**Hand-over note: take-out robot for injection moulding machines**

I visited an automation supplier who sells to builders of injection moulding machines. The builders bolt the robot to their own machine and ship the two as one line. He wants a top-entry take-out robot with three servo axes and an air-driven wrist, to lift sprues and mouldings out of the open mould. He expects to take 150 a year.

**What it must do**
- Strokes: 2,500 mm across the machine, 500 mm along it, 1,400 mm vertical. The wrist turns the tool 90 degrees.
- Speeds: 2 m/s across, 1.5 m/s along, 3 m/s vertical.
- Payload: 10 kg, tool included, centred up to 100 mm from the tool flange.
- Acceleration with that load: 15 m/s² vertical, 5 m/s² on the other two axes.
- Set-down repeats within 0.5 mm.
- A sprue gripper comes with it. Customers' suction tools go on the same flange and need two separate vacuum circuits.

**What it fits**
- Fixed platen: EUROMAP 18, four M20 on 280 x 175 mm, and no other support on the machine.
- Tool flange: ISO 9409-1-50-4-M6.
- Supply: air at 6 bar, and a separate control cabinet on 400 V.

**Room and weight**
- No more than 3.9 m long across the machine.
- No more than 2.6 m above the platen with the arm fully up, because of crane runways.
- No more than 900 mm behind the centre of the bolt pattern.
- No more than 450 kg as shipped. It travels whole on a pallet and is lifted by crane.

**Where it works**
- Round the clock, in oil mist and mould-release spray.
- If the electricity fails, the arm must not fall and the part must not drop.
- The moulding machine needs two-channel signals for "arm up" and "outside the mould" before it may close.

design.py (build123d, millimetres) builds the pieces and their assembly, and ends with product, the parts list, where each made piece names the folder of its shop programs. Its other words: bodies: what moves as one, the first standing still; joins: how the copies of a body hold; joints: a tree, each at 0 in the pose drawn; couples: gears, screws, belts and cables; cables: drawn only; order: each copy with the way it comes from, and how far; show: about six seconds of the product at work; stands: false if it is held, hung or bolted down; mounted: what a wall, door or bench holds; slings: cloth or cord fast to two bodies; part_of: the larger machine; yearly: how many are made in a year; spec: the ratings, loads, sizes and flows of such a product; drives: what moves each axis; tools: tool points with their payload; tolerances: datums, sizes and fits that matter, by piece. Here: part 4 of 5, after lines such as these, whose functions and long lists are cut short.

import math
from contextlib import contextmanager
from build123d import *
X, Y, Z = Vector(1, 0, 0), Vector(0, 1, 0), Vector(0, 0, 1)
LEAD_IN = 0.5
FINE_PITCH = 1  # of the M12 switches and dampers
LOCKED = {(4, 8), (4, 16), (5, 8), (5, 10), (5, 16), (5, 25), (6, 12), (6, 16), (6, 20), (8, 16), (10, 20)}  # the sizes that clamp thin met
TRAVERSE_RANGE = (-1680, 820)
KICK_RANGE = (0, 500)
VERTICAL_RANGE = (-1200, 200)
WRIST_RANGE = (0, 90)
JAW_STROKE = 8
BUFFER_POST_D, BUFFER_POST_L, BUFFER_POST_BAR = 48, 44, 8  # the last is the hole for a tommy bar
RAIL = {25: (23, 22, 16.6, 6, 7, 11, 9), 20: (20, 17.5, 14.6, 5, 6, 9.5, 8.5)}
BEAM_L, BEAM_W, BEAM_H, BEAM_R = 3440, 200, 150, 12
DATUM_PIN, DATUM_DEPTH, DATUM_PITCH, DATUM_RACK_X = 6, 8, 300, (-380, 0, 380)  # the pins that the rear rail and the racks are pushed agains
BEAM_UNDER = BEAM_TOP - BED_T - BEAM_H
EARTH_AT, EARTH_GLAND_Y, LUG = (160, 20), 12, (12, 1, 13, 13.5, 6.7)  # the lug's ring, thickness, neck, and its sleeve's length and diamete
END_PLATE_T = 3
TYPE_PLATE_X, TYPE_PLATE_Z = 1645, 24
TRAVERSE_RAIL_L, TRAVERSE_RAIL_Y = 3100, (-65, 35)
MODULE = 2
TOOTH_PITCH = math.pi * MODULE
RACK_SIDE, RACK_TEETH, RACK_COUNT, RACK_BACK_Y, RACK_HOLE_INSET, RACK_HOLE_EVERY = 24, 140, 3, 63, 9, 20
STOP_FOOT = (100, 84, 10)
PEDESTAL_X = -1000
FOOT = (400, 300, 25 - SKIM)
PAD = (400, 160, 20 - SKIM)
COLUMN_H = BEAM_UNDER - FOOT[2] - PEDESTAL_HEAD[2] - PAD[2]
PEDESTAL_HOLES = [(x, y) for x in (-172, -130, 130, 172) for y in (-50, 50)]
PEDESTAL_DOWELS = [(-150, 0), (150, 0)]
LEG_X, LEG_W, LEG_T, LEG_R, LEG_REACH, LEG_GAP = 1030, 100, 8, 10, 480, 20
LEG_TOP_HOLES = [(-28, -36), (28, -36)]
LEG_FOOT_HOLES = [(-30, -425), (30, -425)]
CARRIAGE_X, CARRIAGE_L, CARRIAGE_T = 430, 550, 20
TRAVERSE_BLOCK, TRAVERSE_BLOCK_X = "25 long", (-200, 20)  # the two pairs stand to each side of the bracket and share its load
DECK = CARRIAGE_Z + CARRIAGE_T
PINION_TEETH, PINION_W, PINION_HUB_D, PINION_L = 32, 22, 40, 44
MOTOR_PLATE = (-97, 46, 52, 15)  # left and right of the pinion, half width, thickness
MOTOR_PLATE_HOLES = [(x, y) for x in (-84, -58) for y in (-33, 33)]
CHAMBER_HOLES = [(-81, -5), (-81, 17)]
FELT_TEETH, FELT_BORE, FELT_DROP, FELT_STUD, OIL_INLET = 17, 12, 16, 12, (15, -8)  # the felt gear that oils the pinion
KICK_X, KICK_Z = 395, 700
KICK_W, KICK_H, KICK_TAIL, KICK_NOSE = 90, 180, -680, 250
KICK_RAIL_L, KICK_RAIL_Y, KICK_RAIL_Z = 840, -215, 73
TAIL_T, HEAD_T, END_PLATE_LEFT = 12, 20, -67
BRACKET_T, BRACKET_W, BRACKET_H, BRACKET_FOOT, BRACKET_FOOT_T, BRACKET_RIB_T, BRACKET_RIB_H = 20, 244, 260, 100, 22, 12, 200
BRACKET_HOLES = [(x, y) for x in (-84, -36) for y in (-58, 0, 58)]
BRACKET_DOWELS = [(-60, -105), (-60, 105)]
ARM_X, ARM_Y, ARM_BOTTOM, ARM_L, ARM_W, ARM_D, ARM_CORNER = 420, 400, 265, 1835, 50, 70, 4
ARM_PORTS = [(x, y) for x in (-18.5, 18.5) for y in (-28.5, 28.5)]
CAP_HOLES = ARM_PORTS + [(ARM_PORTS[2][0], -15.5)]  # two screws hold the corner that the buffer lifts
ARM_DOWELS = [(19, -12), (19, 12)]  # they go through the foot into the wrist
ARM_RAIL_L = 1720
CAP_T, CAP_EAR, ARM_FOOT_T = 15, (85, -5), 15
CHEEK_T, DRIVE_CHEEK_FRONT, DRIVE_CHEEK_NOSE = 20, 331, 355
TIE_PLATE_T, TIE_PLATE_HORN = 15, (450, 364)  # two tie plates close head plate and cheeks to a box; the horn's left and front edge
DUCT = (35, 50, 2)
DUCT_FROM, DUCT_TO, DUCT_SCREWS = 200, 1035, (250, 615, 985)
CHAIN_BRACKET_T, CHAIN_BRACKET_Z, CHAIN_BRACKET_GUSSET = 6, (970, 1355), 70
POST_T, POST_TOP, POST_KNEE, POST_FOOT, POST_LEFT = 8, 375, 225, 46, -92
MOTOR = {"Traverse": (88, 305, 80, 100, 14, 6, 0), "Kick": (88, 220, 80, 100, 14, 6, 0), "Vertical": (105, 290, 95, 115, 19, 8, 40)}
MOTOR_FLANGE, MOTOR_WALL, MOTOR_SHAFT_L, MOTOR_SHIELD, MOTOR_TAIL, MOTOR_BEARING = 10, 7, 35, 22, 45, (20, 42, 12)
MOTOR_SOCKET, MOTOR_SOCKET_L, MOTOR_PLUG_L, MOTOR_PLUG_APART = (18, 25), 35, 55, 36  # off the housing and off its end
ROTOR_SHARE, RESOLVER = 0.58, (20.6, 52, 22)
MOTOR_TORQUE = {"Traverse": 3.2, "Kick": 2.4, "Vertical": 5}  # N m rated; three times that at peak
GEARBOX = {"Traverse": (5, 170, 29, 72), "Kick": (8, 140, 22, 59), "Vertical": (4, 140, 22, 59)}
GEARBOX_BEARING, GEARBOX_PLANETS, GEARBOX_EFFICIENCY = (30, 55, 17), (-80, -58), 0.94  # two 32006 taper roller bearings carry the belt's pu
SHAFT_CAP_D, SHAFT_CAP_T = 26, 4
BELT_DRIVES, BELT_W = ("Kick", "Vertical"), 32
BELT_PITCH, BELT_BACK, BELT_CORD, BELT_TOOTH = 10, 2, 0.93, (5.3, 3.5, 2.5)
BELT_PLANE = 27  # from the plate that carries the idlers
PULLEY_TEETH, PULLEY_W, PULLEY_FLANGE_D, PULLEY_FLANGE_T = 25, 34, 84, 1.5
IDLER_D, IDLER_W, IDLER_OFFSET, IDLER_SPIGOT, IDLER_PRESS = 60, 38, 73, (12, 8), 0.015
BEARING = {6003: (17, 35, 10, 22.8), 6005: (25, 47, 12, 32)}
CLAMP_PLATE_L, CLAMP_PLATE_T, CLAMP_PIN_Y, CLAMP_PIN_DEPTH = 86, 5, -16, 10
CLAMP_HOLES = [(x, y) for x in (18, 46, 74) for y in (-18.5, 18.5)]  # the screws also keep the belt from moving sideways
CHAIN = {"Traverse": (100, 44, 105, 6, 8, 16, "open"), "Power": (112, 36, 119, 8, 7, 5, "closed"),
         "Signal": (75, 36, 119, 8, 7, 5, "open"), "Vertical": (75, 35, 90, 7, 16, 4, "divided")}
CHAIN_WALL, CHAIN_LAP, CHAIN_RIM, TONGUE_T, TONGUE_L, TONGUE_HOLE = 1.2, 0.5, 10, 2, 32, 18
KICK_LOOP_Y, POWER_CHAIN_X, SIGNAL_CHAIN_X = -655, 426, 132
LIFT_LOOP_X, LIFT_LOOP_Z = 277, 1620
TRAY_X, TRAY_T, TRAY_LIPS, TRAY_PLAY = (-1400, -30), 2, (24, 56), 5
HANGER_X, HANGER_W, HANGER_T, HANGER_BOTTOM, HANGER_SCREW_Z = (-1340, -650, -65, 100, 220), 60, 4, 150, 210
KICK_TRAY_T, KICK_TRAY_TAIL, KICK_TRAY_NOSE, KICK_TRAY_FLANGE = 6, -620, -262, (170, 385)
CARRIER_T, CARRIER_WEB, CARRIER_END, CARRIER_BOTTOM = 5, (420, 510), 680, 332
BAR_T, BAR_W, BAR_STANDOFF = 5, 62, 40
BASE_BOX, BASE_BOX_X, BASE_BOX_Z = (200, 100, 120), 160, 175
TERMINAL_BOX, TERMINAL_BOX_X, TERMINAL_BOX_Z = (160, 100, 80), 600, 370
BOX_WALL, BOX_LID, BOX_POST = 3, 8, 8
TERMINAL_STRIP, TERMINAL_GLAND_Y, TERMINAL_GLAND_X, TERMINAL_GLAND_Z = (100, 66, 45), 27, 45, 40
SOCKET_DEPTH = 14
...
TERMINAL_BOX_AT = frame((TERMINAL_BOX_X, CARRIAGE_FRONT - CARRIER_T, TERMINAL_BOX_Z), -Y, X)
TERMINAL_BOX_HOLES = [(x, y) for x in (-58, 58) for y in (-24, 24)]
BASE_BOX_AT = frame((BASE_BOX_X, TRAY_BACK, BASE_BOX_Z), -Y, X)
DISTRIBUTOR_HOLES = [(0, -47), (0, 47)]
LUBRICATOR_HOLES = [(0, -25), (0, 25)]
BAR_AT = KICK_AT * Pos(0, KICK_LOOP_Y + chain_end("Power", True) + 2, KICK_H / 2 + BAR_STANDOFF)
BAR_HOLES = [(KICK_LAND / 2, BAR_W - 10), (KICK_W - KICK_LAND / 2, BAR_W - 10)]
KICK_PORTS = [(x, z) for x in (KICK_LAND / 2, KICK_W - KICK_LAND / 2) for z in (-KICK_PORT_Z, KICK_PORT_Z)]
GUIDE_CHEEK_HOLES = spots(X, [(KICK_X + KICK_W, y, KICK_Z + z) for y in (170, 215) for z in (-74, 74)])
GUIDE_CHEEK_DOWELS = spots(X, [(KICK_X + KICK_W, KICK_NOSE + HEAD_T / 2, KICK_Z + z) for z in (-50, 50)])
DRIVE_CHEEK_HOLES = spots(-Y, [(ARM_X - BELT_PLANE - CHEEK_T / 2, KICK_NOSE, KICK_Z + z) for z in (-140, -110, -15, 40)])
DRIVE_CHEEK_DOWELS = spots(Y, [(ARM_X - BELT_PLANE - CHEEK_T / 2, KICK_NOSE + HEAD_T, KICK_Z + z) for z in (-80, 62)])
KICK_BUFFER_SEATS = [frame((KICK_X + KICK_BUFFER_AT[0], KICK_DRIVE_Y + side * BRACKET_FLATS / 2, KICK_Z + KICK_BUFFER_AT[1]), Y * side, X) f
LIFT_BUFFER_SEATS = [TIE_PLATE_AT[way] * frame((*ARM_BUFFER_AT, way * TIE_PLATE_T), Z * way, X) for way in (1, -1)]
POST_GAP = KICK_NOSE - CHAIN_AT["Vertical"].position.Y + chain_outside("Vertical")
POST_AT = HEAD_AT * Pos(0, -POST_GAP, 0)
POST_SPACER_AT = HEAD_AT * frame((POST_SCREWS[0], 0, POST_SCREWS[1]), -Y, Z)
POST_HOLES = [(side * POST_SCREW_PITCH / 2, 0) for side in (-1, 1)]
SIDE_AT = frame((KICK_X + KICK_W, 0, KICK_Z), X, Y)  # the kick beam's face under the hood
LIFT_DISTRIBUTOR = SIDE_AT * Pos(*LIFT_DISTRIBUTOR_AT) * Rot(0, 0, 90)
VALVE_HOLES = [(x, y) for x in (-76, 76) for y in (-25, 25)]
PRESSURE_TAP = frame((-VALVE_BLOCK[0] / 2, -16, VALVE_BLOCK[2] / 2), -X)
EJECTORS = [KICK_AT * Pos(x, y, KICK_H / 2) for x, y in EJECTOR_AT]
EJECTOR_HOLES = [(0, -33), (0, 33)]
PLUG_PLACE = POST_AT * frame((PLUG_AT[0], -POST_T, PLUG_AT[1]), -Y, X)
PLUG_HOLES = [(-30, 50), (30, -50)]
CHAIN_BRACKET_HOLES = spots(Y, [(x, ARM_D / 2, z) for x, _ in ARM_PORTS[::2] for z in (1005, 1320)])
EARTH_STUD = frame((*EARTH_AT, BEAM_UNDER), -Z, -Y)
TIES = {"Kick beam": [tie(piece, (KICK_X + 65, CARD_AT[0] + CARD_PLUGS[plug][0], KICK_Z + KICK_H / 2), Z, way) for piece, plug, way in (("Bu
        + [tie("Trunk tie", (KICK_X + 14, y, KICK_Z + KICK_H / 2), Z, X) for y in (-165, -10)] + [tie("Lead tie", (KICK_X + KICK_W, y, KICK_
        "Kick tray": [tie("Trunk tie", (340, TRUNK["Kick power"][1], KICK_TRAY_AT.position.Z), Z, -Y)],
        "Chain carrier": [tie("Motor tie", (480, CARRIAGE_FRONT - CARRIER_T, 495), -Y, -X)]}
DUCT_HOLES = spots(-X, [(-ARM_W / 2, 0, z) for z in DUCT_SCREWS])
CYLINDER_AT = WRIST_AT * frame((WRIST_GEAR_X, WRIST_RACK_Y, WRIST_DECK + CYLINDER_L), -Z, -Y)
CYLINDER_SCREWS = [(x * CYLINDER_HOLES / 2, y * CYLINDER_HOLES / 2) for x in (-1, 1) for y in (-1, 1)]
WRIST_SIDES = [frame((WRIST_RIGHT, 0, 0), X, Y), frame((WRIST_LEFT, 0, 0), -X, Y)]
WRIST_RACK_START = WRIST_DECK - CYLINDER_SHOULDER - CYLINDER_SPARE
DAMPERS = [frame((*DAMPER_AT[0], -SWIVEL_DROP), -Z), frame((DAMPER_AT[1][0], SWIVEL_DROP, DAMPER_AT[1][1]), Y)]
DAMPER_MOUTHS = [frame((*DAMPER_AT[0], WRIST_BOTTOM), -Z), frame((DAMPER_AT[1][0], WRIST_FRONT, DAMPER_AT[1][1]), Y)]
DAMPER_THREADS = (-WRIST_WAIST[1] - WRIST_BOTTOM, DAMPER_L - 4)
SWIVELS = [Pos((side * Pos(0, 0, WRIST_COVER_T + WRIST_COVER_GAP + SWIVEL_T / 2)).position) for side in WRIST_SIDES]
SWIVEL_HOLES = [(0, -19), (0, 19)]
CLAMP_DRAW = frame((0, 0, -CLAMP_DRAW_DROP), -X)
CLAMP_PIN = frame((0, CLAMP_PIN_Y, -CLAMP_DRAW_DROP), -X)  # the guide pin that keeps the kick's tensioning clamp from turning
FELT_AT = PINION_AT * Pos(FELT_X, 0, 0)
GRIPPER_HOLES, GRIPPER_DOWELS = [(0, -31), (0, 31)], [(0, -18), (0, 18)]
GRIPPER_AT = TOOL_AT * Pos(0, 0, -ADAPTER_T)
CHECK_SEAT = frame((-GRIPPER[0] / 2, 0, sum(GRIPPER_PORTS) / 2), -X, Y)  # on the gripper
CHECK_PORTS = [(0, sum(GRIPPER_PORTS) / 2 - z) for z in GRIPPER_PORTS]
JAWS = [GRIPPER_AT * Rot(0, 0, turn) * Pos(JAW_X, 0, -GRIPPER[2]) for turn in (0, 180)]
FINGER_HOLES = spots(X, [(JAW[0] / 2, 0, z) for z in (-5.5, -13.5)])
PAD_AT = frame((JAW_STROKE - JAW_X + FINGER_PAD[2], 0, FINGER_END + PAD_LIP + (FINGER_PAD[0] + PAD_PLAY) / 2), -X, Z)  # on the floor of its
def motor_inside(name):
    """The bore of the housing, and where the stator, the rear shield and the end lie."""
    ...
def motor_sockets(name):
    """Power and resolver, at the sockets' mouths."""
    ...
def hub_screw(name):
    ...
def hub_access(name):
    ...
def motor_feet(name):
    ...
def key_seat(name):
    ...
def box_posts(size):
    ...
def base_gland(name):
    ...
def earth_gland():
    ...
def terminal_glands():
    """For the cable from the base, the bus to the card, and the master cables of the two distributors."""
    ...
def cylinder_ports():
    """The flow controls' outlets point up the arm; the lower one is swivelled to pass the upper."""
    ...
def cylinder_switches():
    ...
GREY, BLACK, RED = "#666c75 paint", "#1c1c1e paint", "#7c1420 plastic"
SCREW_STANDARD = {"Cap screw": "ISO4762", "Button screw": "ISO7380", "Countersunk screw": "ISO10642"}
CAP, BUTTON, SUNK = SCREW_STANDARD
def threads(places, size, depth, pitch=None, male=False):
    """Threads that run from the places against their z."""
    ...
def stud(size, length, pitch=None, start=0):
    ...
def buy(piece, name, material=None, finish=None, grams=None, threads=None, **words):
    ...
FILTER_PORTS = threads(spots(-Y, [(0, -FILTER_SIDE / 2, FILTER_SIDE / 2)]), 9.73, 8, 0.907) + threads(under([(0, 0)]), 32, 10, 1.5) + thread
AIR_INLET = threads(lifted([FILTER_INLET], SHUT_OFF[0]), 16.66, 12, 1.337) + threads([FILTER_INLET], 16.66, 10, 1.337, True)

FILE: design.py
for piece, material, finish, grams, tapped in (("Filter regulator", "aluminium", BLACK, 380, FILTER_PORTS), ("Filter bowl", "aluminium", "aluminium", 60, stud(32, 8, 1.5, 8)), ("Gauge", "steel", "stainless steel", 70, stud(9.73, 7, 0.907)),
                                               ("Shut-off valve", "aluminium", BLACK, 210, AIR_INLET)):
    buy(piece, "air filter-regulator G3/8, 5 micron, 10 bar, with lockable shut-off and dump valve, gauge and bracket", material, finish, grams, tapped)
buy("Distributor", "sensor distributor, 8 x M8, two signals a port, 24 V, with master cable", "PA6", "black plastic", 210)
buy("Lubricator", "single-point oil lubricator, 60 ml", "PA6", "black plastic", 190)
buy("Valve block", "valve block: one 5/3 closed-centre, one 5/2 double-solenoid and two twin 3/2 valves (normally open and normally closed), eight coils 24 V 1 W, 10 bar, push-in ports", "aluminium", "aluminium", 900,
    threads([PRESSURE_TAP], 5, SENSOR_STUD + 2))
buy("Ejector", "vacuum ejector, 1 mm nozzle, with non-return valve, blow-off inlet with check valve, switch port and push-in ports", "aluminium", "aluminium", 65,
    threads([Pos(0, EJECTOR_TAPS[0], EJECTOR[2])], 9.73, 6, 0.907) + threads([Pos(0, EJECTOR_TAPS[1], EJECTOR[2])], 5, SENSOR_STUD + 2))
for piece, span in (("Vacuum switch", "0 to -1 bar"), ("Pressure switch", "0 to 10 bar")):
    buy(piece, f"electronic {piece.lower()} M5, {span}, 24 V PNP, with lead", "brass", "nickel", 12, stud(5, SENSOR_STUD))
buy("Silencer", "sintered silencer G1/8", "bronze", "brass", 22, stud(9.73, 5, 0.907))
buy("Chain plug", "heavy-duty plug and surface housing, 10 poles, 250 V 10 A", "aluminium", "aluminium", 420)
WRIST_CYLINDER = f"compact air cylinder, {CYLINDER_BORE} bore, {CYLINDER_STROKE} stroke, double acting, 10 bar, with two 24 V magnetic switches"
buy("Cylinder body", WRIST_CYLINDER, "aluminium", "aluminium", 780, threads(cylinder_ports(), 9.73, 6, 0.907))
buy("Cylinder rod", WRIST_CYLINDER, "steel", "chrome", 270, threads([Pos(0, 0, CYLINDER_L + CYLINDER_SHOULDER + CYLINDER_SPARE)], 10, 17))
buy("Magnetic switch", WRIST_CYLINDER, "PA6", "black plastic", 5)
buy("Flow control", "one-way flow control G1/8, 6 mm tube, swivelling", "brass", "nickel", 25, stud(9.73, 5, 0.907))
buy("Fitting", "compact push-in tube connector M5, for 6 mm tube", "brass", "nickel", 8, stud(5, 4))
buy("Damper", "shock absorber M12 x 1, 10 mm stroke, 9 J, guided plunger for 15 degrees of side load, drawn pushed in, with stop collar", "steel", "blackened steel", 35, stud(DAMPER_D, DAMPER_L - 2, FINE_PITCH, -2))
buy("Damper nut", "lock nut M12 x 1, 14 across flats, 4 thick", "steel", "blackened steel", 2, threads([Pos(0, 0, 4)], DAMPER_D, 4, FINE_PITCH))
GRIPPER_UNIT = f"parallel gripper with air cylinder, {GRIPPER_BORE} bore, rack and pinion, {2 * JAW_STROKE} stroke, with 24 V switch"
buy("Gripper body", GRIPPER_UNIT, "aluminium", "aluminium", 520, threads(spots(-X, [(-GRIPPER[0] / 2, 0, z) for z in GRIPPER_PORTS]), 5, 6) + threads(within(CHECK_SEAT, level(CHECK_HOLES)), 4, 8))
buy("Check valve", "double pilot-operated check valve for a gripper, flange-mounted with O-rings, M5 ports, 10 bar, with hand vent", "aluminium", "aluminium", 70,
    threads(level(CHECK_PORTS, CHECK_VALVE[2]), 5, 6))
buy("Gripper pinion", GRIPPER_UNIT, "steel", "steel", 4)
buy("Gripper jaw", GRIPPER_UNIT, "steel", "steel", 27, threads(FINGER_HOLES, 4, JAW[0]))


# ---------------------------------------------------------------- putting it together

PLACES, BODIES, JOINS, JOINTS, COUPLES, STEPS = {}, {"frame": []}, [], [], [], [[]]


def listed(vector):
    return [round(value, 4) + 0 for value in vector]


def axis_of(place):
    return place.z_axis.direction


def lay(piece, body, places):
    """Adds copies of a piece to a body, and gives their names."""
    known = PLACES.setdefault(piece, [])
    names = [f"{piece}-{len(known) + k + 1}" for k in range(len(places))]
    known += places
    BODIES.setdefault(body, []).extend(names)
    return names


def way_in(*moves):
    """The moves lead from a piece's place outward."""
    return {"path": [listed(move) for move in moves]} if moves[1:] else {"from": listed(moves[0].normalized()), "travel": round(moves[0].length)}


def put(names, way=Z, travel=100):
    STEPS[-1].append({"put": names, **way_in(way * travel)})
    return names


def fit(piece, body, places, way=None, travel=60):
    """One copy after the other, each along its own z unless a way is given."""
    return [put(lay(piece, body, [place]), axis_of(place) if way is None else way, travel)[0] for place in places]


def screw(kind, size, length, body, places, *moves):
    piece = f"{kind} M{size}x{length}" + " with thread lock" * ((size, length) in LOCKED)
    buy(piece, f"{SCREW_STANDARD[kind]} M{size}x{length}", finish="zinc steel" if kind == BUTTON else "blackened steel")
    names, ways = lay(piece, body, places), [listed(axis_of(place)) for place in places]
    for way in sorted(set(map(tuple, ways))):
        STEPS[-1].append({"put": [name for name, own in zip(names, ways) if tuple(own) == way], **way_in(Vector(way) * (length + 5), *moves)})


def thread_in(piece, body, place):
    names = lay(piece, body, [place])
    STEPS[-1].append({"put": names, "in_place": "threaded"})
    return names[0]


def join(how, first, *others):
    JOINS.extend([first, other, how] for other in others)


@contextmanager
def aside(group, *moves):
    """Builds a group on the bench, and then puts it in."""
    STEPS.append([])
    yield
    STEPS[0].append({"group": group, "steps": STEPS.pop()})
    STEPS[-1].append({"put": ["@" + group], **way_in(*moves)})


def joint(name, kind, on, moves, place, way=None, stroke=None):
    JOINTS.append({"name": name, "type": kind, "on": on, "moves": moves, "at": listed(place.position), "axis": listed(axis_of(place) if way is None else way), **({"range": list(stroke)} if stroke else {})})


def dowels(piece, body, places, sunk, host):
    join("press", host, *fit(piece, body, lifted(places, -sunk), travel=30))


def fit_guide(name, size, length, rails, body, screw_length, cams):
    fit(f"{name} rail", body, rails)
    screw(CAP, RAIL[size][3], screw_length, body, lifted(rail_feet(rails, length), RAIL[size][1] - RAIL[size][6]))
    for piece, places in cams.items():
        fit(piece, body, places)
    screw(SUNK, 4, 10, body, lifted(cam_feet(cams), CAM_T))


def fit_ties(host, body):
    for piece, place in TIES[host]:
        fit(piece, body, [place], travel=30)
    screw(BUTTON, 4, 8, body, lifted(tie_holes(host), TIE_EYE[1]))


def fit_servo(name, body):
    """The gearbox with its motor and key."""
    gearbox, motor, rotor, output = DRIVE_AT[name], MOTOR_AT[name], f"{name.lower()} rotor", f"{name.lower()} output"
    shield, size = motor_inside(name)[2], MOTOR[name][5]
    sun, shaft = lay(f"{name} gearbox sun", rotor, [gearbox]), lay(f"{name} gearbox output", output, [gearbox])
    put(lay(f"{name} gearbox housing", body, [gearbox]) + sun + shaft + lay(f"{name} gearbox bearing", body, [gearbox * Pos(0, 0, z) for z in (-4 - GEARBOX_BEARING[2], GEARBOX_PLANETS[1] + 8)]))
    parts = lay(f"{name} motor housing", body, [motor]) + lay(f"{name} stator", body, [motor]) + lay(f"{name} rotor", rotor, [motor])
    parts += lay(f"{name} motor bearing", body, [motor * Pos(0, 0, z) for z in (-MOTOR_SHIELD, shield - MOTOR_BEARING[2])])
    parts += lay(f"{name} resolver", body, [motor * Pos(0, 0, shield - MOTOR_BEARING[2] - 4 - RESOLVER[2])])
    put(parts + (lay(f"{name} brake", body, [motor * Pos(0, 0, shield)]) if MOTOR[name][6] else []), -axis_of(motor))
    screw(CAP, size, 25, body, within(gearbox, lifted(motor_feet(name), MOTOR_FLANGE)))
    screw(CAP, 5, 20, rotor, [gearbox * hub_screw(name)])
    join("clamp", sun[0], parts[2])
    join("press", f"{name} gearbox housing-1", *fit("Hub plug", body, [gearbox * hub_access(name)]))
    fit("Motor plug", body, within(motor, motor_sockets(name)), travel=15)
    fit("Parallel key", output, [gearbox * key_seat(name)], travel=20)
    joint(output, "hinge", body, output, gearbox)
    joint(rotor, "hinge", body, rotor, gearbox)
    COUPLES.append({"follows": rotor, "drive": output, "ratio": GEARBOX[name][0], "between": sun + shaft, "unit": True})


def fit_wheel(name, piece, start=0):
    """The pinion or pulley on a gearbox's shaft."""
    output, end = f"{name.lower()} output", DRIVE_AT[name] * Pos(0, 0, GEARBOX[name][3] + 1)
    fit(piece, output, [DRIVE_AT[name] * Pos(0, 0, start)])
    fit("Shaft cap", output, [end])
    screw(CAP, 6, 16, output, lifted([end], SHAFT_CAP_T))


def fit_belt_drive(name, body):
    """The open belt is threaded round pulley and idlers while both its ends are free."""
    with aside(f"{name.lower()} drive", -X * 100):
        fit_servo(name, body)
    screw(CAP, 6, 25, body, lifted(gearbox_holes(name), CHEEK_T - 7))
    fit_wheel(name, f"{name} pulley")
    for k, place in enumerate(idler_places(name), 1):
        idler, wheel = f"{name.lower()} idler {k}", place * Pos(0, 0, BELT_PLANE - IDLER_W / 2)
        pin = fit("Idler pin", body, [place])
        screw(CAP, 8, 25, body, opposite([place], CHEEK_T))
        with aside(idler, X * 60):
            shell = fit("Idler", idler, [wheel])
            for z, way in ((0, -X), (IDLER_W - BEARING[6003][2], X)):
                _, outer = put(lay("Idler inner ring", body, [wheel * Pos(0, 0, z)]) + lay("Idler outer ring", idler, [wheel * Pos(0, 0, z)]), way, 20)
                join("press", shell[0], outer)
        join("snap", pin[0], *fit("Circlip", body, [wheel * Pos(0, 0, IDLER_W)], travel=10))
        joint(idler, "hinge", body, idler, wheel)
    return thread_in(f"{name} belt", body, DRIVE_AT[name])


def close_clamp(body, place, belt):
    plate = place * Pos(0, 0, BELT_BACK)
    join("clamp", belt, *fit("Clamp plate", body, [plate]))
    screw(SUNK, 4, 16, body, within(plate, level(CLAMP_HOLES, CLAMP_PLATE_T)))


def tension(name, body, plate_t):
    """The draw screw of the far clamp."""
    screw(CAP, 8, int((plate_t + clamp_gap(name) + 18) // 5 * 5), body, lifted(draw_holes(name)[1:], plate_t))


def fit_switches(name, body):
    for k, place in enumerate(SWITCHES[name]):
        with aside(f"{name.lower()} switch {k + 1}", axis_of(place) * 100):
            fit("Safety switch" if (name, k) in INTERLOCKS else "Long switch" if name == "Kick" else "Switch", body, [place])
            fit("Switch nut", body, lifted([place], SWITCH_SEAT[name]), -axis_of(place), 100)


def fit_buffer(piece, body, place, on_post=True):
    if on_post:
        fit("Buffer post", body, [place], travel=20)
    fit(piece, body, lifted([place], BUFFER_POST_L * on_post), travel=20)


def fit_box(piece, body, place, size, parts):
    put([name for part in parts for name in lay(part, body, [place])], axis_of(place), 60)
    return place * Pos(0, 0, size[2] - BOX_LID)


def close_box(piece, body, lid, size):
    fit(piece, body, [lid])
    screw(CAP, 4, 12, body, within(lid, level(box_posts(size), BOX_LID - 4)))


# Pedestal, beam and legs
with aside("pedestal", Z * 50):
    foot, column, head = (fit(f"Pedestal {part}", "frame", [Pos(PEDESTAL_X, 0, z)])[0] for part, z in (("foot", 0), ("column", FOOT[2]), ("head", FOOT[2] + COLUMN_H)))
    join("weld", column, foot, head)
with aside("beam", Z * 50):
    beam, bed = fit("Traverse beam", "frame", [BEAM_AT]) + fit("Rail bed", "frame", [BED_AT])
    pad = fit("Beam pad", "frame", [Pos(PEDESTAL_X, 0, BEAM_UNDER - PAD[2])], -Z)[0]
    join("weld", beam, bed, pad)
washers = within(Pos(PEDESTAL_X, 0, FOOT[2] + COLUMN_H), under(PEDESTAL_HOLES))
fit("Washer M16", "frame", washers, travel=20)
screw(CAP, 16, 40, "frame", lifted(washers, 3))
pins = lay("Dowel 8x24", "frame", within(Pos(PEDESTAL_X, 0, BEAM_UNDER - PAD[2]), under(PEDESTAL_DOWELS, 12)))  # their holes are reamed through head and pad once the beam is aligned
STEPS[-1].append({"put": pins, **way_in(-Z * 100, Y * 300)})
join("press", pad, *pins)
for leg in LEGS:
    fit("Shipping leg", "frame", [leg], -leg.y_axis.direction, 150)
    screw(CAP, 8, 16, "frame", within(leg, under(LEG_TOP_HOLES, BEAM_UNDER - LEG_T)))
    fit("Pallet bolt", "frame", within(leg, level(LEG_FOOT_HOLES, LEG_T)), travel=20)

# Traverse guide, rack and stops; the rear rail and the racks go against their pins, and the carriage aligns the front rail
dowels("Dowel 6x12", "frame", DATUM_PINS, DATUM_DEPTH - LEAD_IN, bed)
fit_guide("Traverse", 25, TRAVERSE_RAIL_L, TRAVERSE_RAILS, "frame", 20, CAMS["frame"])
fit("Rack", "frame", RACKS)
screw(CAP, 6, 35, "frame", [rack * hole for rack in RACKS for hole in level(RACK_HOLES, RACK_SIDE)])
fit("Traverse block", "carriage", TRAVERSE_BLOCKS, X, BEAM_L / 2)
for k, stop in enumerate(STOPS, 1):
    with aside(f"stop {k}", Z * 100):
        join("weld", *fit("Stop foot", "frame", [stop]), *fit("Stop eye", "frame", lifted([stop], STOP_FOOT[2])))
    screw(CAP, 10, 20, "frame", within(stop, level(STOP_HOLES, STOP_FOOT[2])))
    fit("Stop buffer", "frame", [stop * Pos(0, 0, STOP_FOOT[2]) * STOP_BUFFER_SEAT], travel=20)
fit("Beam end plate", "frame", END_PLATES)
screw(BUTTON, 4, 10, "frame", [plate * hole for plate in END_PLATES for hole in level(END_PLATE_HOLES, END_PLATE_T)])
join("glue", "Traverse beam-1", *fit("Type plate", "frame", [BEAM_AT * frame((TYPE_PLATE_X, -BEAM_W / 2, TYPE_PLATE_Z), -Y, X)]))

# The earth lead's lug, on a spot that is left bare
for piece, rise in (("Washer M6", 0), ("Earth lug", 1.6), ("Washer M6", 1.6 + LUG[1])):
    fit(piece, "frame", lifted([EARTH_STUD], rise), travel=15)
screw(BUTTON, 6, 12, "frame", lifted([EARTH_STUD], 3.2 + LUG[1]))

# Chain tray, connector box and air filter
fit("Hanger", "frame", HANGERS, -Z)
screw(CAP, 6, 12, "frame", [hanger * hole for hanger in HANGERS for hole in lifted(HANGER_TOP_HOLES, HANGER_T)])
fit("Traverse tray", "frame", [TRAY_AT], -Y)
screw(BUTTON, 5, 12, "frame", opposite(TRAY_HOLES, HANGER_T + TRAY_T))
lid = fit_box("Base box", "frame", BASE_BOX_AT, BASE_BOX, ("Base box", "Base socket", "Base insert"))
screw(CAP, 5, 16, "frame", opposite(BASE_BOX_HOLES, HANGER_T + BOX_WALL))
fit("Nut M5", "frame", TRAY_HOLES + BASE_BOX_HOLES, travel=15)
close_box("Base lid", "frame", lid, BASE_BOX)
FILTER = Pos(*FILTER_AT)
put(lay("Filter regulator", "frame", [FILTER]) + lay("Shut-off valve", "frame", [FILTER]) + lay("Filter bowl", "frame", [FILTER]) + lay("Gauge", "frame", [FILTER * frame((0, -FILTER_SIDE / 2, FILTER_SIDE / 2), -Y)]), -Y)
screw(CAP, 5, 10, "frame", spots(-Y, [(FILTER_AT[0] + x, TRAY_BACK - BASE_BOX[2] - 4, FILTER_AT[2] + z) for x, z in FILTER_HOLES]))

# Carriage with the kick's drive
with aside("carriage", Z * 100):
    bracket = fit("Carriage bracket", "carriage", [BRACKET_AT])[0]
    dowels("Dowel 8x24", "carriage", within(BRACKET_AT, under(BRACKET_DOWELS)), 12, bracket)
    fit("Carriage plate", "carriage", [CARRIAGE_AT], -Z)
    screw(CAP, 8, 25, "carriage", within(BRACKET_AT, under(BRACKET_HOLES, 9 - CARRIAGE_T)))
screw(CAP, 6, 20, "carriage", lifted(block_holes(TRAVERSE_BLOCKS, TRAVERSE_BLOCK), CARRIAGE_T - 7))
fit_switches("Traverse", "carriage")
fit_switches("Kick", "carriage")

belt, (fixed, drawn) = fit_belt_drive("Kick", "carriage"), clamp_places("Kick")
for place in (fixed, drawn):
    clamp = fit("Belt clamp", "kick", [place], -Z, 20)[0]
    close_clamp("kick", place, belt)
dowels("Dowel 6x30", "kick", [drawn * CLAMP_PIN], CLAMP_PIN_DEPTH, clamp)
for place in KICK_BUFFER_SEATS:
    fit_buffer("Buffer", "carriage", place)

# Kick beam: its channel slides sideways over pulley, idlers and clamps
with aside("kick beam", X * 70, Z * 400):
    fit("Kick beam", "kick", [KICK_AT])
    fit_guide("Kick", 20, KICK_RAIL_L, KICK_RAILS, "kick", 20, CAMS["kick"])
    fit_ties("Kick beam", "kick")
    fit("Kick block", "carriage", KICK_BLOCKS, Y, KICK_RAIL_L / 2)
screw(CAP, 5, 25, "carriage", lifted(block_holes(KICK_BLOCKS, 20), BRACKET_T))
with aside("head plate", Y * 100):
    plate = fit("Head plate", "kick", [HEAD_AT])[0]
    dowels("Dowel 8x24", "kick", GUIDE_CHEEK_DOWELS, 12, plate)
    fit("Post spacer", "kick", [POST_SPACER_AT])
    fit("Chain post", "kick", [POST_AT], -Y, 30)
    screw(CAP, 6, 50, "kick", within(POST_SPACER_AT, level(POST_HOLES, POST_GAP + POST_T)))
screw(CAP, 6, 25, "kick", within(HEAD_AT, spots(Y, [(x, HEAD_T - 7, z) for x, z in KICK_PORTS])))
screw(CAP, 8, 25, "kick", lifted(draw_holes("Kick")[:1], HEAD_T - 9))
fit("Lock nut", "kick", [drawn * CLAMP_DRAW])
fit("Tail plate", "kick", [TAIL_AT], -Y)
screw(CAP, 6, 20, "kick", within(TAIL_AT, spots(-Y, [(x, 6 - TAIL_T, z) for x, z in KICK_PORTS])))
tension("Kick", "kick", TAIL_T)
with aside("drive cheek", Y * 60):
    dowels("Dowel 6x20", "kick", opposite(DRIVE_CHEEK_DOWELS), 10, fit("Drive cheek", "kick", [DRIVE_CHEEK_AT])[0])
for place, way in zip(lifted(DRIVE_CHEEK_HOLES, -7), (-Z, -Z, -X, Z)):
    screw(CAP, 6, 25, "kick", [place], -Y * 4, way * 400)
belt, (fixed, drawn) = fit_belt_drive("Vertical", "kick"), clamp_places("Vertical")

# Vertical arm with its guide cheek
with aside("arm unit", X * 150):
    dowels("Dowel 6x40", "arm", within(ARM_AT, under(ARM_DOWELS)), 13, fit("Vertical arm", "arm", [ARM_AT])[0])
    fit_guide("Vertical", 25, ARM_RAIL_L, ARM_RAILS, "arm", 25, CAMS["arm"])
    fit("Vertical block", "kick", ARM_BLOCKS[::-1], -Z, 600)
    fit("Guide cheek", "kick", [GUIDE_CHEEK_AT], X)
    screw(CAP, 6, 20, "kick", lifted(block_holes(ARM_BLOCKS, 25), CHEEK_T - 7))
    fit("Arm foot", "arm", [ARM_AT], -Z)
    screw(CAP, 6, 25, "arm", within(ARM_AT, under(ARM_PORTS, 7 - ARM_FOOT_T)))
    fit("Cable duct", "arm", [ARM_AT * Pos(-(ARM_W + DUCT[0]) / 2, 0, DUCT_FROM)], -X)
    screw(BUTTON, 4, 8, "arm", within(ARM_AT, lifted(DUCT_HOLES, DUCT[2])))
screw(CAP, 8, 25, "kick", lifted(GUIDE_CHEEK_HOLES, CHEEK_T - 9))
for piece, way, place in zip(("Upper tie plate", "Lower tie plate"), TIE_PLATE_AT, LIFT_BUFFER_SEATS):
    fit(piece, "kick", [TIE_PLATE_AT[way]], Z * way, 40)
    screw(CAP, 6, 20, "kick", lifted(tie_screws(way), TIE_PLATE_T - 7), Z * way * 5, X * 200)
    fit_buffer("Lift buffer", "kick", place, way > 0)
for place in (fixed, drawn):
    fit("Belt clamp", "arm", [place], -X)
    close_clamp("arm", place, belt)
screw(CAP, 8, 25, "arm", lifted(draw_holes("Vertical")[:1], ARM_FOOT_T - 8.5))
fit("Lock nut", "arm", [drawn * CLAMP_DRAW])
fit("Arm cap", "arm", lifted([ARM_AT], ARM_L))
screw(CAP, 6, 25, "arm", within(ARM_AT, level(CAP_HOLES, ARM_L + CAP_T - 6)))
tension("Vertical", "arm", CAP_T)
fit_switches("Vertical", "kick")

# Wrist and gripper
with aside("wrist", -Z * 20, -X * 200):
    housing = fit("Wrist housing", "arm", [WRIST_AT])[0]
    fit("Damper", "arm", within(WRIST_AT, DAMPERS))
    fit("Damper nut", "arm", within(WRIST_AT, opposite(DAMPER_MOUTHS[:1], DAMPER_THREADS[0])), travel=32)
    fit("Damper nut", "arm", within(WRIST_AT, DAMPER_MOUTHS[1:]))
    with aside("wrist cylinder", Z * 150):
        put(lay("Cylinder body", "arm", [CYLINDER_AT]) + lay("Cylinder rod", "wrist rack", [CYLINDER_AT]) + lay("Magnetic switch", "arm", within(CYLINDER_AT, cylinder_switches())))
        fit("Wrist rack", "wrist rack", [WRIST_AT * frame((WRIST_GEAR_X, WRIST_RACK_Y, WRIST_RACK_START), -Z, Y)])
        fit("Flow control", "arm", within(CYLINDER_AT, cylinder_ports()))
    screw(CAP, 6, 100, "arm", within(CYLINDER_AT, under(CYLINDER_SCREWS)))
    join("press", housing, *fit("Bore plug", "arm", within(WRIST_AT, under([(WRIST_GEAR_X, WRIST_RACK_Y)], WRIST_BOTTOM))))
    shaft = fit("Wrist shaft", "tool", [WRIST_AT * frame((0, 0, 0), X, -Y)], -X, 170)[0]
    for side, swivel in zip(within(WRIST_AT, WRIST_SIDES), within(WRIST_AT, SWIVELS)):
        bearing = lifted([side], -BEARING[6005][2])
        join("press", shaft, put(lay("Wrist inner ring", "tool", bearing) + lay("Wrist outer ring", "arm", bearing), axis_of(side), 50)[0])
        fit("Wrist cover", "arm", [side])
        screw(SUNK, 4, 10, "arm", within(side, level(circle_of(WRIST_COVER_CIRCLE), WRIST_COVER_T)))
        cheek = fit("Swivel cheek", "tool", [swivel], axis_of(side))[0]
        join("press", fit("Spring pin", "tool", [swivel * frame((0, SWIVEL_R, 0), Y)])[0], cheek, shaft)
        dowels("Dowel 6x20", "tool", within(swivel, under([(0, 0)], -SWIVEL_DROP)), 12, cheek)
screw(CAP, 6, 30, "arm", within(WRIST_AT, under(WRIST_HOLES, WRIST_WAIST[1])), -Z * 60)

with aside("tool plate", -Z * 40):
    fit("Tool plate", "tool", [TOOL_AT])
    fit("Fitting", "tool", within(TOOL_AT, level(VACUUM_PORTS, TOOL_PLATE_T)), travel=10)
screw(CAP, 6, 16, "tool", [TOOL_AT * swivel * hole for swivel in SWIVELS for hole in under(SWIVEL_HOLES, 6)])
with aside("gripper adapter", -Z * 40):
    adapter = fit("Gripper adapter", "tool", [TOOL_AT])[0]
    dowels("Dowel 6x20", "tool", within(TOOL_AT, level(circle_of(TOOL_CIRCLE, 1, 0))), ADAPTER_T, adapter)
    dowels("Dowel 6x12", "tool", within(GRIPPER_AT, under(GRIPPER_DOWELS)), GRIPPER_DOWEL_DEPTH, adapter)
screw(CAP, 6, 12, "tool", within(TOOL_AT, under(circle_of(TOOL_CIRCLE), 6 - ADAPTER_T)))
with aside("gripper", -Z * 10, Y * 150):
    put(lay("Gripper body", "tool", [GRIPPER_AT]) + lay("Gripper pinion", "jaw pinion", [GRIPPER_AT]) + lay("Gripper jaw", "jaw 1", JAWS[:1]) + lay("Gripper jaw", "jaw 2", JAWS[1:]))
    fit("Check valve", "tool", [GRIPPER_AT * CHECK_SEAT])
    screw(CAP, 4, 25, "tool", within(GRIPPER_AT * CHECK_SEAT, level(CHECK_HOLES, CHECK_VALVE[2])))
    fit("Fitting", "tool", within(GRIPPER_AT * CHECK_SEAT, level(CHECK_PORTS, CHECK_VALVE[2])))
    for k, jaw in enumerate(JAWS, 1):
        with aside(f"finger {k}", jaw.x_axis.direction * 60):
            join("glue", *fit("Gripper finger", f"jaw {k}", [jaw]), *fit("Finger pad", f"jaw {k}", [jaw * PAD_AT], travel=20))  # rubber-toughened cyanoacrylate
        screw(CAP, 4, 12, f"jaw {k}", within(jaw, lifted(FINGER_HOLES, FINGER_T)))
screw(CAP, 6, 50, "tool", within(GRIPPER_AT, under(GRIPPER_HOLES, GRIPPER_SINK - GRIPPER_BLOCK[1])))

# Traverse drive: it comes in from the side, and is then pushed into mesh
with aside("traverse drive", Y * 5, X * 150):
    fit_servo("Traverse", "carriage")
    fit("Motor plate", "carriage", [PINION_AT * Pos(0, 0, CARRIAGE_T)], -Z, 100)
    screw(CAP, 6, 20, "carriage", lifted(gearbox_holes("Traverse"), MOTOR_PLATE[3] - 7))
    fit_wheel("Traverse", "Traverse pinion", GEARBOX["Traverse"][2])
washers = within(PINION_AT, level(MOTOR_PLATE_HOLES, CARRIAGE_T + MOTOR_PLATE[3]))
fit("Washer M8", "carriage", washers, travel=20)
screw(CAP, 8, 30, "carriage", lifted(washers, 1.6))
put(lay("Felt gear shaft", "carriage", [FELT_AT]) + lay("Felt gear", "felt gear", [FELT_AT]), -Z, 60)
fit("Lubricant chamber", "carriage", [PINION_AT], -Z, 80)
screw(CAP, 5, 25, "carriage", within(PINION_AT, under(CHAMBER_HOLES, -15)))
for piece, (x, y), holes in (("Distributor", DISTRIBUTOR_AT, DISTRIBUTOR_HOLES), ("Lubricator", LUBRICATOR_AT, LUBRICATOR_HOLES)):
    fit(piece, "carriage", [CARRIAGE_AT * Pos(x, y, CARRIAGE_T)])
    screw(CAP, 5, 16, "carriage", within(CARRIAGE_AT * Pos(x, y, CARRIAGE_T), level(holes, 6)))

fit("Kick tray", "carriage", [KICK_TRAY_AT], -Y)
screw(CAP, 6, 20, "carriage", lifted(KICK_TRAY_HOLES, KICK_TRAY_T))
fit_ties("Kick tray", "carriage")
fit("Chain carrier", "carriage", [CARRIER_AT], -Y, 150)
screw(CAP, 6, 16, "carriage", lifted(CARRIER_HOLES, CARRIER_T))
fit_ties("Chain carrier", "carriage")
lid = fit_box("Terminal box", "carriage", TERMINAL_BOX_AT, TERMINAL_BOX, ("Terminal box", "Terminal strip"))
screw(BUTTON, 5, 8, "carriage", within(TERMINAL_BOX_AT, level(TERMINAL_BOX_HOLES, BOX_WALL)))
close_box("Terminal lid", "carriage", lid, TERMINAL_BOX)
fit("Short standoff", "kick", within(BAR_AT, level(BAR_HOLES, -BAR_STANDOFF)), travel=15)
fit("Chain bar", "kick", [BAR_AT])
screw(BUTTON, 6, 12, "kick", within(BAR_AT, level(BAR_HOLES, BAR_T)))
fit("Chain bracket", "arm", [ARM_AT * Pos(0, ARM_D / 2, CHAIN_BRACKET_Z[0])], Y)
screw(BUTTON, 5, 12, "arm", within(ARM_AT, lifted(CHAIN_BRACKET_HOLES, CHAIN_BRACKET_T)))
CHAIN_BODIES = {"Traverse": ("frame", "carriage"), "Power": ("carriage", "kick"), "Signal": ("carriage", "kick"), "Vertical": ("kick", "arm")}
for name, (still, moving) in CHAIN_BODIES.items():
    thread_in(f"{name} chain", still, CHAIN_AT[name])
    screw(BUTTON, 5, 10 if name == "Traverse" else 8, still, lifted(tongue_holes(name, False), TONGUE_T))
    screw(BUTTON, 5, 8, moving, lifted(tongue_holes(name, True, name != "Vertical"), TONGUE_T))
fit("Nut M5", "frame", opposite(tongue_holes("Traverse", False), TRAY_T), travel=15)
fit("Chain plug", "kick", [PLUG_PLACE])
screw(CAP, 4, 10, "kick", within(PLUG_PLACE, level(PLUG_HOLES, 4)))

# Valves, card and hood
for ejector in EJECTORS:
    fit("Ejector", "kick", [ejector])
    screw(CAP, 4, 25, "kick", within(ejector, level(EJECTOR_HOLES, EJECTOR[2])))
    for piece, y in zip(("Silencer", "Vacuum switch"), EJECTOR_TAPS):
        fit(piece, "kick", [ejector * Pos(0, y, EJECTOR[2])])
VALVES, CARD_PLACE = SIDE_AT * Pos(*VALVE_BLOCK_AT), SIDE_AT * Pos(*CARD_AT, CARD_STANDOFF)
fit("Valve block", "kick", [VALVES])
screw(CAP, 4, 10, "kick", within(VALVES, level(VALVE_HOLES, 4)), X * 60, Z * 300)
fit("Pressure switch", "kick", [VALVES * PRESSURE_TAP], travel=20)
fit("Distributor", "kick", [LIFT_DISTRIBUTOR])
screw(CAP, 5, 12, "kick", within(LIFT_DISTRIBUTOR, level(DISTRIBUTOR_HOLES, 6)))
fit("Card standoff", "kick", within(CARD_PLACE, level(CARD_HOLES, -CARD_STANDOFF)))
fit("Signal card", "kick", [CARD_PLACE])
screw(BUTTON, 3, 6, "kick", within(CARD_PLACE, level(CARD_HOLES, CARD[2])))
fit("Hood standoff", "kick", within(SIDE_AT, level(HOOD_HOLES)))
fit("Hood", "kick", [HOOD_AT], X)
washers = within(SIDE_AT, level(HOOD_HOLES, HOOD_STANDOFF + HOOD_T))
fit("Hood washer", "kick", washers, travel=15)
screw(BUTTON, 5, 12, "kick", lifted(washers, 1))

# Axes
joint("traverse", "slide", "frame", "carriage", CARRIAGE_AT, X, TRAVERSE_RANGE)
joint("kick", "slide", "carriage", "kick", KICK_AT, Y, KICK_RANGE)
joint("vertical", "slide", "kick", "arm", Pos(ARM_X, ARM_Y, KICK_Z), Z, VERTICAL_RANGE)
joint("wrist", "hinge", "arm", "tool", WRIST_AT, X, WRIST_RANGE)
joint("wrist rack", "slide", "arm", "wrist rack", CYLINDER_AT, -Z, (0, WRIST_STROKE))
joint("felt gear", "hinge", "carriage", "felt gear", FELT_AT, -Z)
joint("jaw pinion", "hinge", "tool", "jaw pinion", GRIPPER_AT)
for k, jaw in enumerate(JAWS, 1):
    joint(f"jaw {k}", "slide", "tool", f"jaw {k}", jaw, -jaw.x_axis.direction, (0, JAW_STROKE))
TRAVEL = {"Traverse": PINION_TEETH * TOOTH_PITCH, **dict.fromkeys(BELT_DRIVES, PULLEY_TEETH * BELT_PITCH)}  # mm a turn of the gearbox
COUPLES += [{"follows": "traverse output", "drive": "traverse", "ratio": 360 / TRAVEL["Traverse"], "between": ["Traverse pinion-1", "Rack-1"]},
            {"follows": "felt gear", "drive": "traverse output", "ratio": -PINION_TEETH / FELT_TEETH, "between": ["Felt gear-1", "Traverse pinion-1"]},
            {"follows": "kick output", "drive": "kick", "ratio": -360 / TRAVEL["Kick"], "between": ["Kick pulley-1", "Belt clamp-1"], "belt": "Kick belt-1"},
            {"follows": "vertical output", "drive": "vertical", "ratio": -360 / TRAVEL["Vertical"], "between": ["Vertical pulley-1", "Belt clamp-3"], "belt": "Vertical belt-1"},
            {"follows": "wrist rack", "drive": "wrist", "ratio": WRIST_STROKE / WRIST_RANGE[1], "between": ["Wrist rack-1", "Wrist shaft-1"]},
            {"follows": "jaw pinion", "drive": "jaw 1", "ratio": math.degrees(1 / JAW_PINION_R), "between": ["Gripper pinion-1", "Gripper jaw-1"], "unit": True},
            {"follows": "jaw 2", "drive": "jaw pinion", "ratio": math.radians(JAW_PINION_R), "between": ["Gripper jaw-2", "Gripper pinion-1"], "unit": True}]


def servo_drive(name):
    ratio = GEARBOX[name][0]
    force = MOTOR_TORQUE[name] * ratio * GEARBOX_EFFICIENCY * 2000 * math.pi / TRAVEL[name]
    return {"joint": name.lower(), "by": [f"{name} stator-1", f"{name} rotor-1"], "rated": int(force), "peak": int(3 * force), "speed": min(int(50 * TRAVEL[name] / ratio), 3000), "brake": bool(MOTOR[name][6])}


def wrist_drive():
    """The cylinder's whole bore swings the tool up and holds it there."""
    torque = AIR_BAR / 10 * math.pi * CYLINDER_BORE ** 2 / 4 * MODULE * WRIST_TEETH / 2000
    return {"joint": "wrist", "by": ["Cylinder body-1", "Cylinder rod-1"], "rated": int(WRIST_EFFICIENCY * torque), "peak": int(torque), "speed": 150}


def gripper_drive():
    """The piston pushes one jaw, and the pinion passes half its force on to the other."""
    force = AIR_BAR / 10 * math.pi * GRIPPER_BORE ** 2 / 4
    return {"joint": "jaw 1", "by": ["Gripper body-1", "Gripper jaw-1"], "rated": int(GRIPPER_EFFICIENCY * force), "peak": int(force), "speed": 50}


def copies(piece, part):
    return [place * part for place in PLACES[piece]]


# ---------------------------------------------------------------- cables and hoses

CABLES, CHAIN_LANES = [], {name: [] for name in CHAIN}
CABLE_FINISH = {"power": "dark grey rubber", "signal": "grey rubber", "black": "black rubber", "air": "black plastic", "clear": "white plastic", "earth": "green rubber"}


def run(body, d, corners, bend=CABLE_BEND):
    """Straight lengths between corners, with round bends."""
    corners = [Vector(corner) for corner in corners]
    ways = [(b - a).normalized() for a, b in zip(corners, corners[1:])]
    wanted = [0] + [bend * d * math.tan(math.radians(a.get_angle(b)) / 2) for a, b in zip(ways, ways[1:])] + [0]
    room = [min(1, ((b - a).length - 1) / (wanted[k] + wanted[k + 1] + 1e-6)) for k, (a, b) in enumerate(zip(corners, corners[1:]))]
    points = [(corners[0], ways[0])]
    for k in range(1, len(ways)):
        cut = wanted[k] * min(room[k - 1], room[k])
        points += [(corners[k] - ways[k - 1] * cut, ways[k - 1]), (corners[k] + ways[k] * cut, ways[k])]
    return [[body, [round(value, 1) for value in point], listed(way)] for point, way in points + [(corners[-1], ways[-1])]]


def off_middle(name, lane):
    return (CHAIN_AT[name].inverse() * Pos(lane, lane, 0)).position.Z


def chain_mouth(name, lane, moving, beyond=0, rise=0):
    """A point in a lane, at one end of a chain or so far beyond it."""
    return (CHAIN_AT[name] * Pos(chain_end(name, moving) + beyond, (CHAIN[name][2] + rise) * (1 if moving else -1), off_middle(name, lane))).position


def bend_of(name, lane, rise=0):
    places = [CHAIN_AT[name] * Rot(0, 0, -turn) * Pos(0, -CHAIN[name][2] - rise, off_middle(name, lane)) for turn in range(0, 181, 45)]
    return [[CHAIN_BODIES[name][0], [round(value, 1) for value in place.position], listed(-place.x_axis.direction)] for place in places]


def cable(d, finish, body, *stretches):
    """Stretches of corners, and between them the chains that it runs through, each as its name and the lane."""
    through, corners = [], []
    for stretch in stretches:
        if isinstance(stretch, list):
            corners += stretch
            continue
        name, lane, *rise = stretch
        CHAIN_LANES[name].append((d, off_middle(name, lane), sum(rise)))
        through += run(body, d, corners + [chain_mouth(name, lane, False, 0, *rise)]) + bend_of(name, lane, *rise)
        body, corners = CHAIN_BODIES[name][1], [chain_mouth(name, lane, True, 0, *rise)]
    CABLES.append({"d": d, "finish": CABLE_FINISH[finish], "through": through + run(body, d, corners)})


def ahead(place, *distances):
    return [(place * Pos(0, 0, distance)).position for distance in distances]


def motor_plug(name, kind):
    """The last straight length of a motor's cable."""
    return ahead(MOTOR_AT[name] * motor_sockets(name)[kind == "resolver"], MOTOR_PLUG_L + 45, MOTOR_PLUG_L)


def card_plug(name):
    x, y = CARD_PLUGS[name]
    return (CARD_PLACE * Pos(x, math.copysign(CARD[1] / 2 + 1, y), CARD[2] + 3)).position


def trunk(name, finish, *stretches):
    """From the base's socket through its gland and the traverse chain."""
    d, lane = TRUNK[name]
    gland = base_gland(name)
    cable(d, finish, "frame", [(INSERT_X, lane, LOW_RUN), (gland.X + 85, lane, LOW_RUN), gland + X * 25, gland - X * 26, (TRAY_X[1] + 8, lane, LOW_RUN)], ("Traverse", lane), *stretches)


def in_tie(host, k, shift=(0, 0, 0)):
    piece, place = TIES[host][k]
    return (place * Pos(bundle_middle(piece))).position + Vector(shift)


def turn_at(name, *places):
    """Corners in a cable's lane in front of the beam."""
    return [(x, TRUNK[name][1], z) for x, z in places]


INSERT_X = BASE_BOX_X + BASE_BOX[0] / 2 - BOX_WALL - SOCKET_DEPTH
KICK_LOW, KICK_HIGH = (KICK_Z + side * CHAIN["Power"][2] for side in (-1, 1))
KICK_TOP, LIFT_Y, VALVE_X = KICK_Z + KICK_H / 2 + EJECTOR_PORT[1], CHAIN_AT["Vertical"].position.Y - CHAIN["Vertical"][2], KICK_X + KICK_W + VALVE_BLOCK[2] / 2
AIR_LANE, POWER_LANE, MASTER_LANE, RESOLVER_LANE, BUS_LANE = POWER_CHAIN_X + 29, POWER_CHAIN_X + 9, SIGNAL_CHAIN_X + 27, SIGNAL_CHAIN_X + 12, SIGNAL_CHAIN_X - 12
VALVE_MOUTHS = [(VALVES * Pos(x, VALVE_BLOCK[1] / 2 + 8, VALVE_BLOCK[2] / 2)).position for x in VALVE_PORTS]
GLANDS = within(TERMINAL_BOX_AT, terminal_glands())

# Motor and resolver cables
ON_TRAY, ON_BEAM, OVER_BRACKET = in_tie("Kick tray", 0).Z, in_tie("Kick beam", 2), DECK + BRACKET_H + 10
for kind, finish, x, shift, off in (("power", "power", 622, 0, -6), ("resolver", "signal", 606, 14, 6)):
    plug, held = motor_plug("Traverse", kind), in_tie("Chain carrier", 0, Y * off)
    trunk(f"Traverse {kind}", finish, turn_at(f"Traverse {kind}", (held.X, HIGH_RUN)) + [held - Z * 15, (held.X, held.Y, 562), (x, held.Y, 562), (x, 52 - shift, 790 + shift), (plug[0].X + shift, 52 - shift, 790 + shift)] + plug)
    plug = motor_plug("Kick", kind)
    trunk(f"Kick {kind}", finish, turn_at(f"Kick {kind}", (440, HIGH_RUN), (440, ON_TRAY), (270 + shift, ON_TRAY)) + [plug[0] + X * (25 + shift), plug[1]])
plug, held = motor_plug("Vertical", "power"), ON_BEAM
trunk("Vertical power", "power", turn_at("Vertical power", (POWER_LANE, HIGH_RUN), (POWER_LANE, KICK_LOW)), ("Power", POWER_LANE),
      [(POWER_LANE, -340, KICK_HIGH), (held.X, -260, KICK_HIGH), held - Y * 25, (held.X, 60, held.Z), (held.X, 192, OVER_BRACKET), (205, 192, OVER_BRACKET), (170, plug[0].Y, plug[0].Z + 15)] + plug)
plug, held = motor_plug("Vertical", "resolver"), ON_BEAM - X * 10.5
trunk("Vertical resolver", "signal", turn_at("Vertical resolver", (442, HIGH_RUN), (442, ON_TRAY), (RESOLVER_LANE, ON_TRAY)) + [(RESOLVER_LANE, -270, KICK_LOW)], ("Signal", RESOLVER_LANE),
      [(RESOLVER_LANE, -318, KICK_HIGH), (held.X, -318, KICK_HIGH), held - Y * 25, (held.X, 60, held.Z), (held.X, 178, OVER_BRACKET), (185, 178, OVER_BRACKET), (150, plug[0].Y, plug[0].Z + 15)] + plug)

# The earth lead, 4 mm2: from the socket's earth contact to the beam
gland, lug = (BASE_BOX_AT * earth_gland()).position, (EARTH_STUD * Pos(LUG[2] + LUG[3], 0, LUG[4] / 2 + 1)).position
cable(LEAD_D, "earth", "frame", [(INSERT_X, gland.Y - 27, gland.Z), gland - Y * 27, (lug.X, lug.Y - 40, gland.Z), lug - Y * 40, lug])

# The bus with its 24 V: base, terminal box, card; and the card's cable to the valves
trunk("bus", "black", turn_at("bus", (440, HIGH_RUN)) + ahead(GLANDS[0], 35, (TERMINAL_STRIP[0] - TERMINAL_BOX[0]) / 2))
cable(BUS_D, "black", "carriage", ahead(GLANDS[1], (TERMINAL_STRIP[0] - TERMINAL_BOX[0]) / 2, 70) + [(360, -245, 345), (215, -245, 380), (BUS_LANE, -235, 480), (BUS_LANE, -235, KICK_LOW)], ("Signal", BUS_LANE),
      [(BUS_LANE, card_plug("bus").Y, KICK_HIGH), (250, card_plug("bus").Y, OVER_BRACKET), (380, card_plug("bus").Y, OVER_BRACKET), in_tie("Kick beam", 0, -X * 25),
       in_tie("Kick beam", 0, X * (card_plug("bus").X - in_tie("Kick beam", 0).X)), card_plug("bus")])
valve_plug = ahead(VALVES * frame((-VALVE_BLOCK[0] / 2, 0, VALVE_BLOCK[2] / 2), -X), 50, 14)
cable(TUBE_D, "black", "kick", [card_plug("valves"), card_plug("valves") + Z * 35, valve_plug[0] + Z * 95] + valve_plug)

# Switch leads on the carriage, and their master cable
sockets = [(CARRIAGE_AT * Pos(*DISTRIBUTOR_AT, CARRIAGE_T) * Pos(-DISTRIBUTOR[0] / 2 - DISTRIBUTOR_PLUG_L, y, z)).position for y, z in DISTRIBUTOR_SOCKETS]
outlet = lambda name, k, reach=SWITCH_BOOT: (SWITCHES[name][k] * Pos(reach, 0, SWITCH_REACH[name])).position
for k, socket in enumerate(sockets[:4]):
    cable(LEAD_D, "black", "carriage", [outlet("Traverse", k), (outlet("Traverse", k).X, socket.Y, socket.Z), socket])
for k, (socket, y, corners) in enumerate(zip(sockets[4:], (-93, -103, -98), ([(300, -93, 775)], [(306, -103, 782)], [(268, 40, 600), (268, -98, 590)]))):
    cable(LEAD_D, "black", "carriage", [outlet("Kick", k), outlet("Kick", k, 44), *corners, (310, y, 572), (510, y, socket.Z), socket - X * 25, socket])
master = (CARRIAGE_AT * Pos(*DISTRIBUTOR_AT, CARRIAGE_T) * Pos(DISTRIBUTOR_GLAND[0], -DISTRIBUTOR[1] / 2 - 14, DISTRIBUTOR_GLAND[1])).position
cable(MASTER_D, "black", "carriage", [master, (master.X, GLANDS[3].position.Y, master.Z)] + ahead(GLANDS[3], (TERMINAL_STRIP[1] - TERMINAL_BOX[1]) / 2))

# The vertical axis's switches, under the hood to their distributor; its master cable goes straight to the terminal box
for k, (y, z) in enumerate(sorted(DISTRIBUTOR_SOCKETS[:4], reverse=True)):
    start, end = outlet("Vertical", k), (LIFT_DISTRIBUTOR * Pos(-DISTRIBUTOR[0] / 2 - DISTRIBUTOR_PLUG_L, y, z)).position
    last, first = (in_tie("Kick beam", number, Z * 5 * (k - 1.5)) for number in (4, 5))
    cable(LEAD_D, "black", "kick", [start, (start.X, 345, start.Z), (start.X, 290, first.Z), (start.X, 164, first.Z), (first.X, 125, first.Z), last - Y * 10, (end.X, end.Y, last.Z), end])
master = (LIFT_DISTRIBUTOR * Pos(DISTRIBUTOR_GLAND[0], -DISTRIBUTOR[1] / 2 - 14, DISTRIBUTOR_GLAND[1])).position
turn = master + Y * 30
cable(MASTER_D, "black", "carriage", ahead(GLANDS[2], (TERMINAL_STRIP[0] - TERMINAL_BOX[0]) / 2, 70) + [(360, -245, 372), (245, -245, 400), (MASTER_LANE, -235, 480), (MASTER_LANE, -235, KICK_LOW)], ("Signal", MASTER_LANE),
      [(MASTER_LANE, turn.Y, KICK_HIGH), (250, turn.Y, OVER_BRACKET), (turn.X, turn.Y, OVER_BRACKET), turn, master])

# The vacuum switches and the pressure switch, to the card
for k, ejector in enumerate(EJECTORS):
    start, end, y, z = (ejector * Pos(0, EJECTOR_TAPS[1], EJECTOR[2] + SENSOR_L)).position, card_plug(f"vacuum {k + 1}"), -135 + 5 * k, 640 + 4 * k
    x, side = EJECTORS[0].position.X + 16 + 5 * k, KICK_X + KICK_W + 4 + 4 * k
    cable(3, "signal", "kick", [start, start + Z * 14, (x, start.Y - 25, start.Z + 14), (x, 70, KICK_TOP + 8), (x, y, KICK_TOP + 8), (side, y, KICK_TOP + 8), (side, y, 690 + 10 * k), (end.X, -180, z), (end.X, end.Y, z), end])
start, end = ahead(VALVES * PRESSURE_TAP, SENSOR_L, SENSOR_L + 14), card_plug("pressure")
cable(3, "signal", "kick", start + [(end.X + 6, -190, 648), (end.X, end.Y, 648), end])

# Compressed air, and oil for the pinion
inlet = ahead(FILTER * frame((0, 0, FILTER_SIDE / 2), -X), FILTER_SIDE / 2 + FITTING_L, 110)
cable(TRUNK["air"][0], "air", "frame", inlet + turn_at("air", (TRAY_X[1] + 12, LOW_RUN)), ("Traverse", TRUNK["air"][1]), turn_at("air", (AIR_LANE, HIGH_RUN), (AIR_LANE, KICK_LOW)), ("Power", AIR_LANE),
      [(AIR_LANE, -250, KICK_HIGH), (VALVE_X, -150, KICK_TOP), (VALVE_X, VALVE_MOUTHS[0].Y, KICK_TOP), VALVE_MOUTHS[0]])
oil, felt = (CARRIAGE_AT * Pos(*LUBRICATOR_AT, CARRIAGE_T) * Pos(*LUBRICATOR_OUTLET)).position, (FELT_AT * Pos(0, *OIL_INLET)).position
cable(LEAD_D, "clear", "carriage", [oil, oil + X * 33, (oil.X + 33, 60, oil.Z), (oil.X + 33, 190, felt.Z), (felt.X, 190, felt.Z), felt])


def down_the_arm(lane, slot, rise=0, below=18):
    """Through the vertical chain and a slot of the duct, to below the duct's lower mouth. The lanes fan out where they slant."""
    x, y, fan = ARM_X - ARM_W / 2 - DUCT[0] + slot[0], ARM_Y + slot[1], (lane - LIFT_LOOP_X) / 2
    return [(lane, LIFT_Y - rise, 940 + fan)], ("Vertical", lane, rise), [chain_mouth("Vertical", lane, True, 38 - fan, rise), (x, y, ARM_BOTTOM + DUCT_TO + 32 + fan), (x, y, ARM_BOTTOM + DUCT_FROM - below)]


def across_the_wrist(d, slack, corners):
    """Carries the last cable on past the pivot to the tool."""
    CABLES[-1]["through"] += run("tool", d, [slack] + corners)


# Tubes to the wrist: two with vacuum for the tool, two for the gripper, two for the cylinder. Those for the tool pass outside the left cheek, near the pivot
PIVOT, OUTSIDE, OVER_CYLINDER = WRIST_AT.position, ARM_X + TOOL_PLATE[0][0] - 10, CYLINDER_AT.position.Z + 20
for k, (mouth, lane, slot) in enumerate(zip(VALVE_MOUTHS[1:], (EJECTORS[0].position.X, EJECTORS[1].position.X, 453, 462, 471, 480), ((8, -17), (8, 17), (17, -18), (17, -9), (17, 0), (17, 9)))):
    start = [mouth, (mouth.X, mouth.Y, KICK_TOP), (lane, mouth.Y + 45, KICK_TOP)]
    if k < 2:
        nose, tail = ahead(EJECTORS[k] * frame((0, 0, EJECTOR_PORT[1]), Y), -EJECTOR_PORT[0], EJECTOR_PORT[0])
        cable(TUBE_D, "air", "kick", start + [nose])
        start = [tail]
    route = start + [(lane, LIFT_Y, KICK_TOP)], *down_the_arm(LIFT_LOOP_X + 9 * (k - 2), slot, below=(18, 18, 50, 50, 30, 30)[k])
    if k > 3:
        control = CYLINDER_AT * cylinder_ports()[k - 4] * frame((0, 0, FLOW_OUTLET[1]), X)
        cable(TUBE_D, "air", "kick", *route, [(ARM_X - 43, ARM_Y + 23, OVER_CYLINDER + 20)] * (k == 5) + ahead(control, FLOW_OUTLET[0] + 20, FLOW_OUTLET[0]))
        continue
    x, y = OUTSIDE - 9 * (k < 2), ARM_Y + slot[1]
    cable(TUBE_D, "air", "kick", *route, [(x, y, OVER_CYLINDER + 25 * (k < 2)), (x, y, PIVOT.Z + 50)])
    if k < 2:
        across_the_wrist(TUBE_D, (x + 8, ARM_Y + math.copysign(38, slot[1]), PIVOT.Z + 12), ahead(TOOL_AT * Pos(*VACUUM_PORTS[k], TOOL_PLATE_T), FITTING_L + 22, FITTING_L))
    else:
        port = GRIPPER_AT * frame((-GRIPPER[0] / 2 - CHECK_VALVE[2], 0, GRIPPER_PORTS[3 - k]), -X)
        across_the_wrist(TUBE_D, (x, y, PIVOT.Z - 40), [(x, y, port.position.Z)] + ahead(port, FITTING_L + 30, FITTING_L))
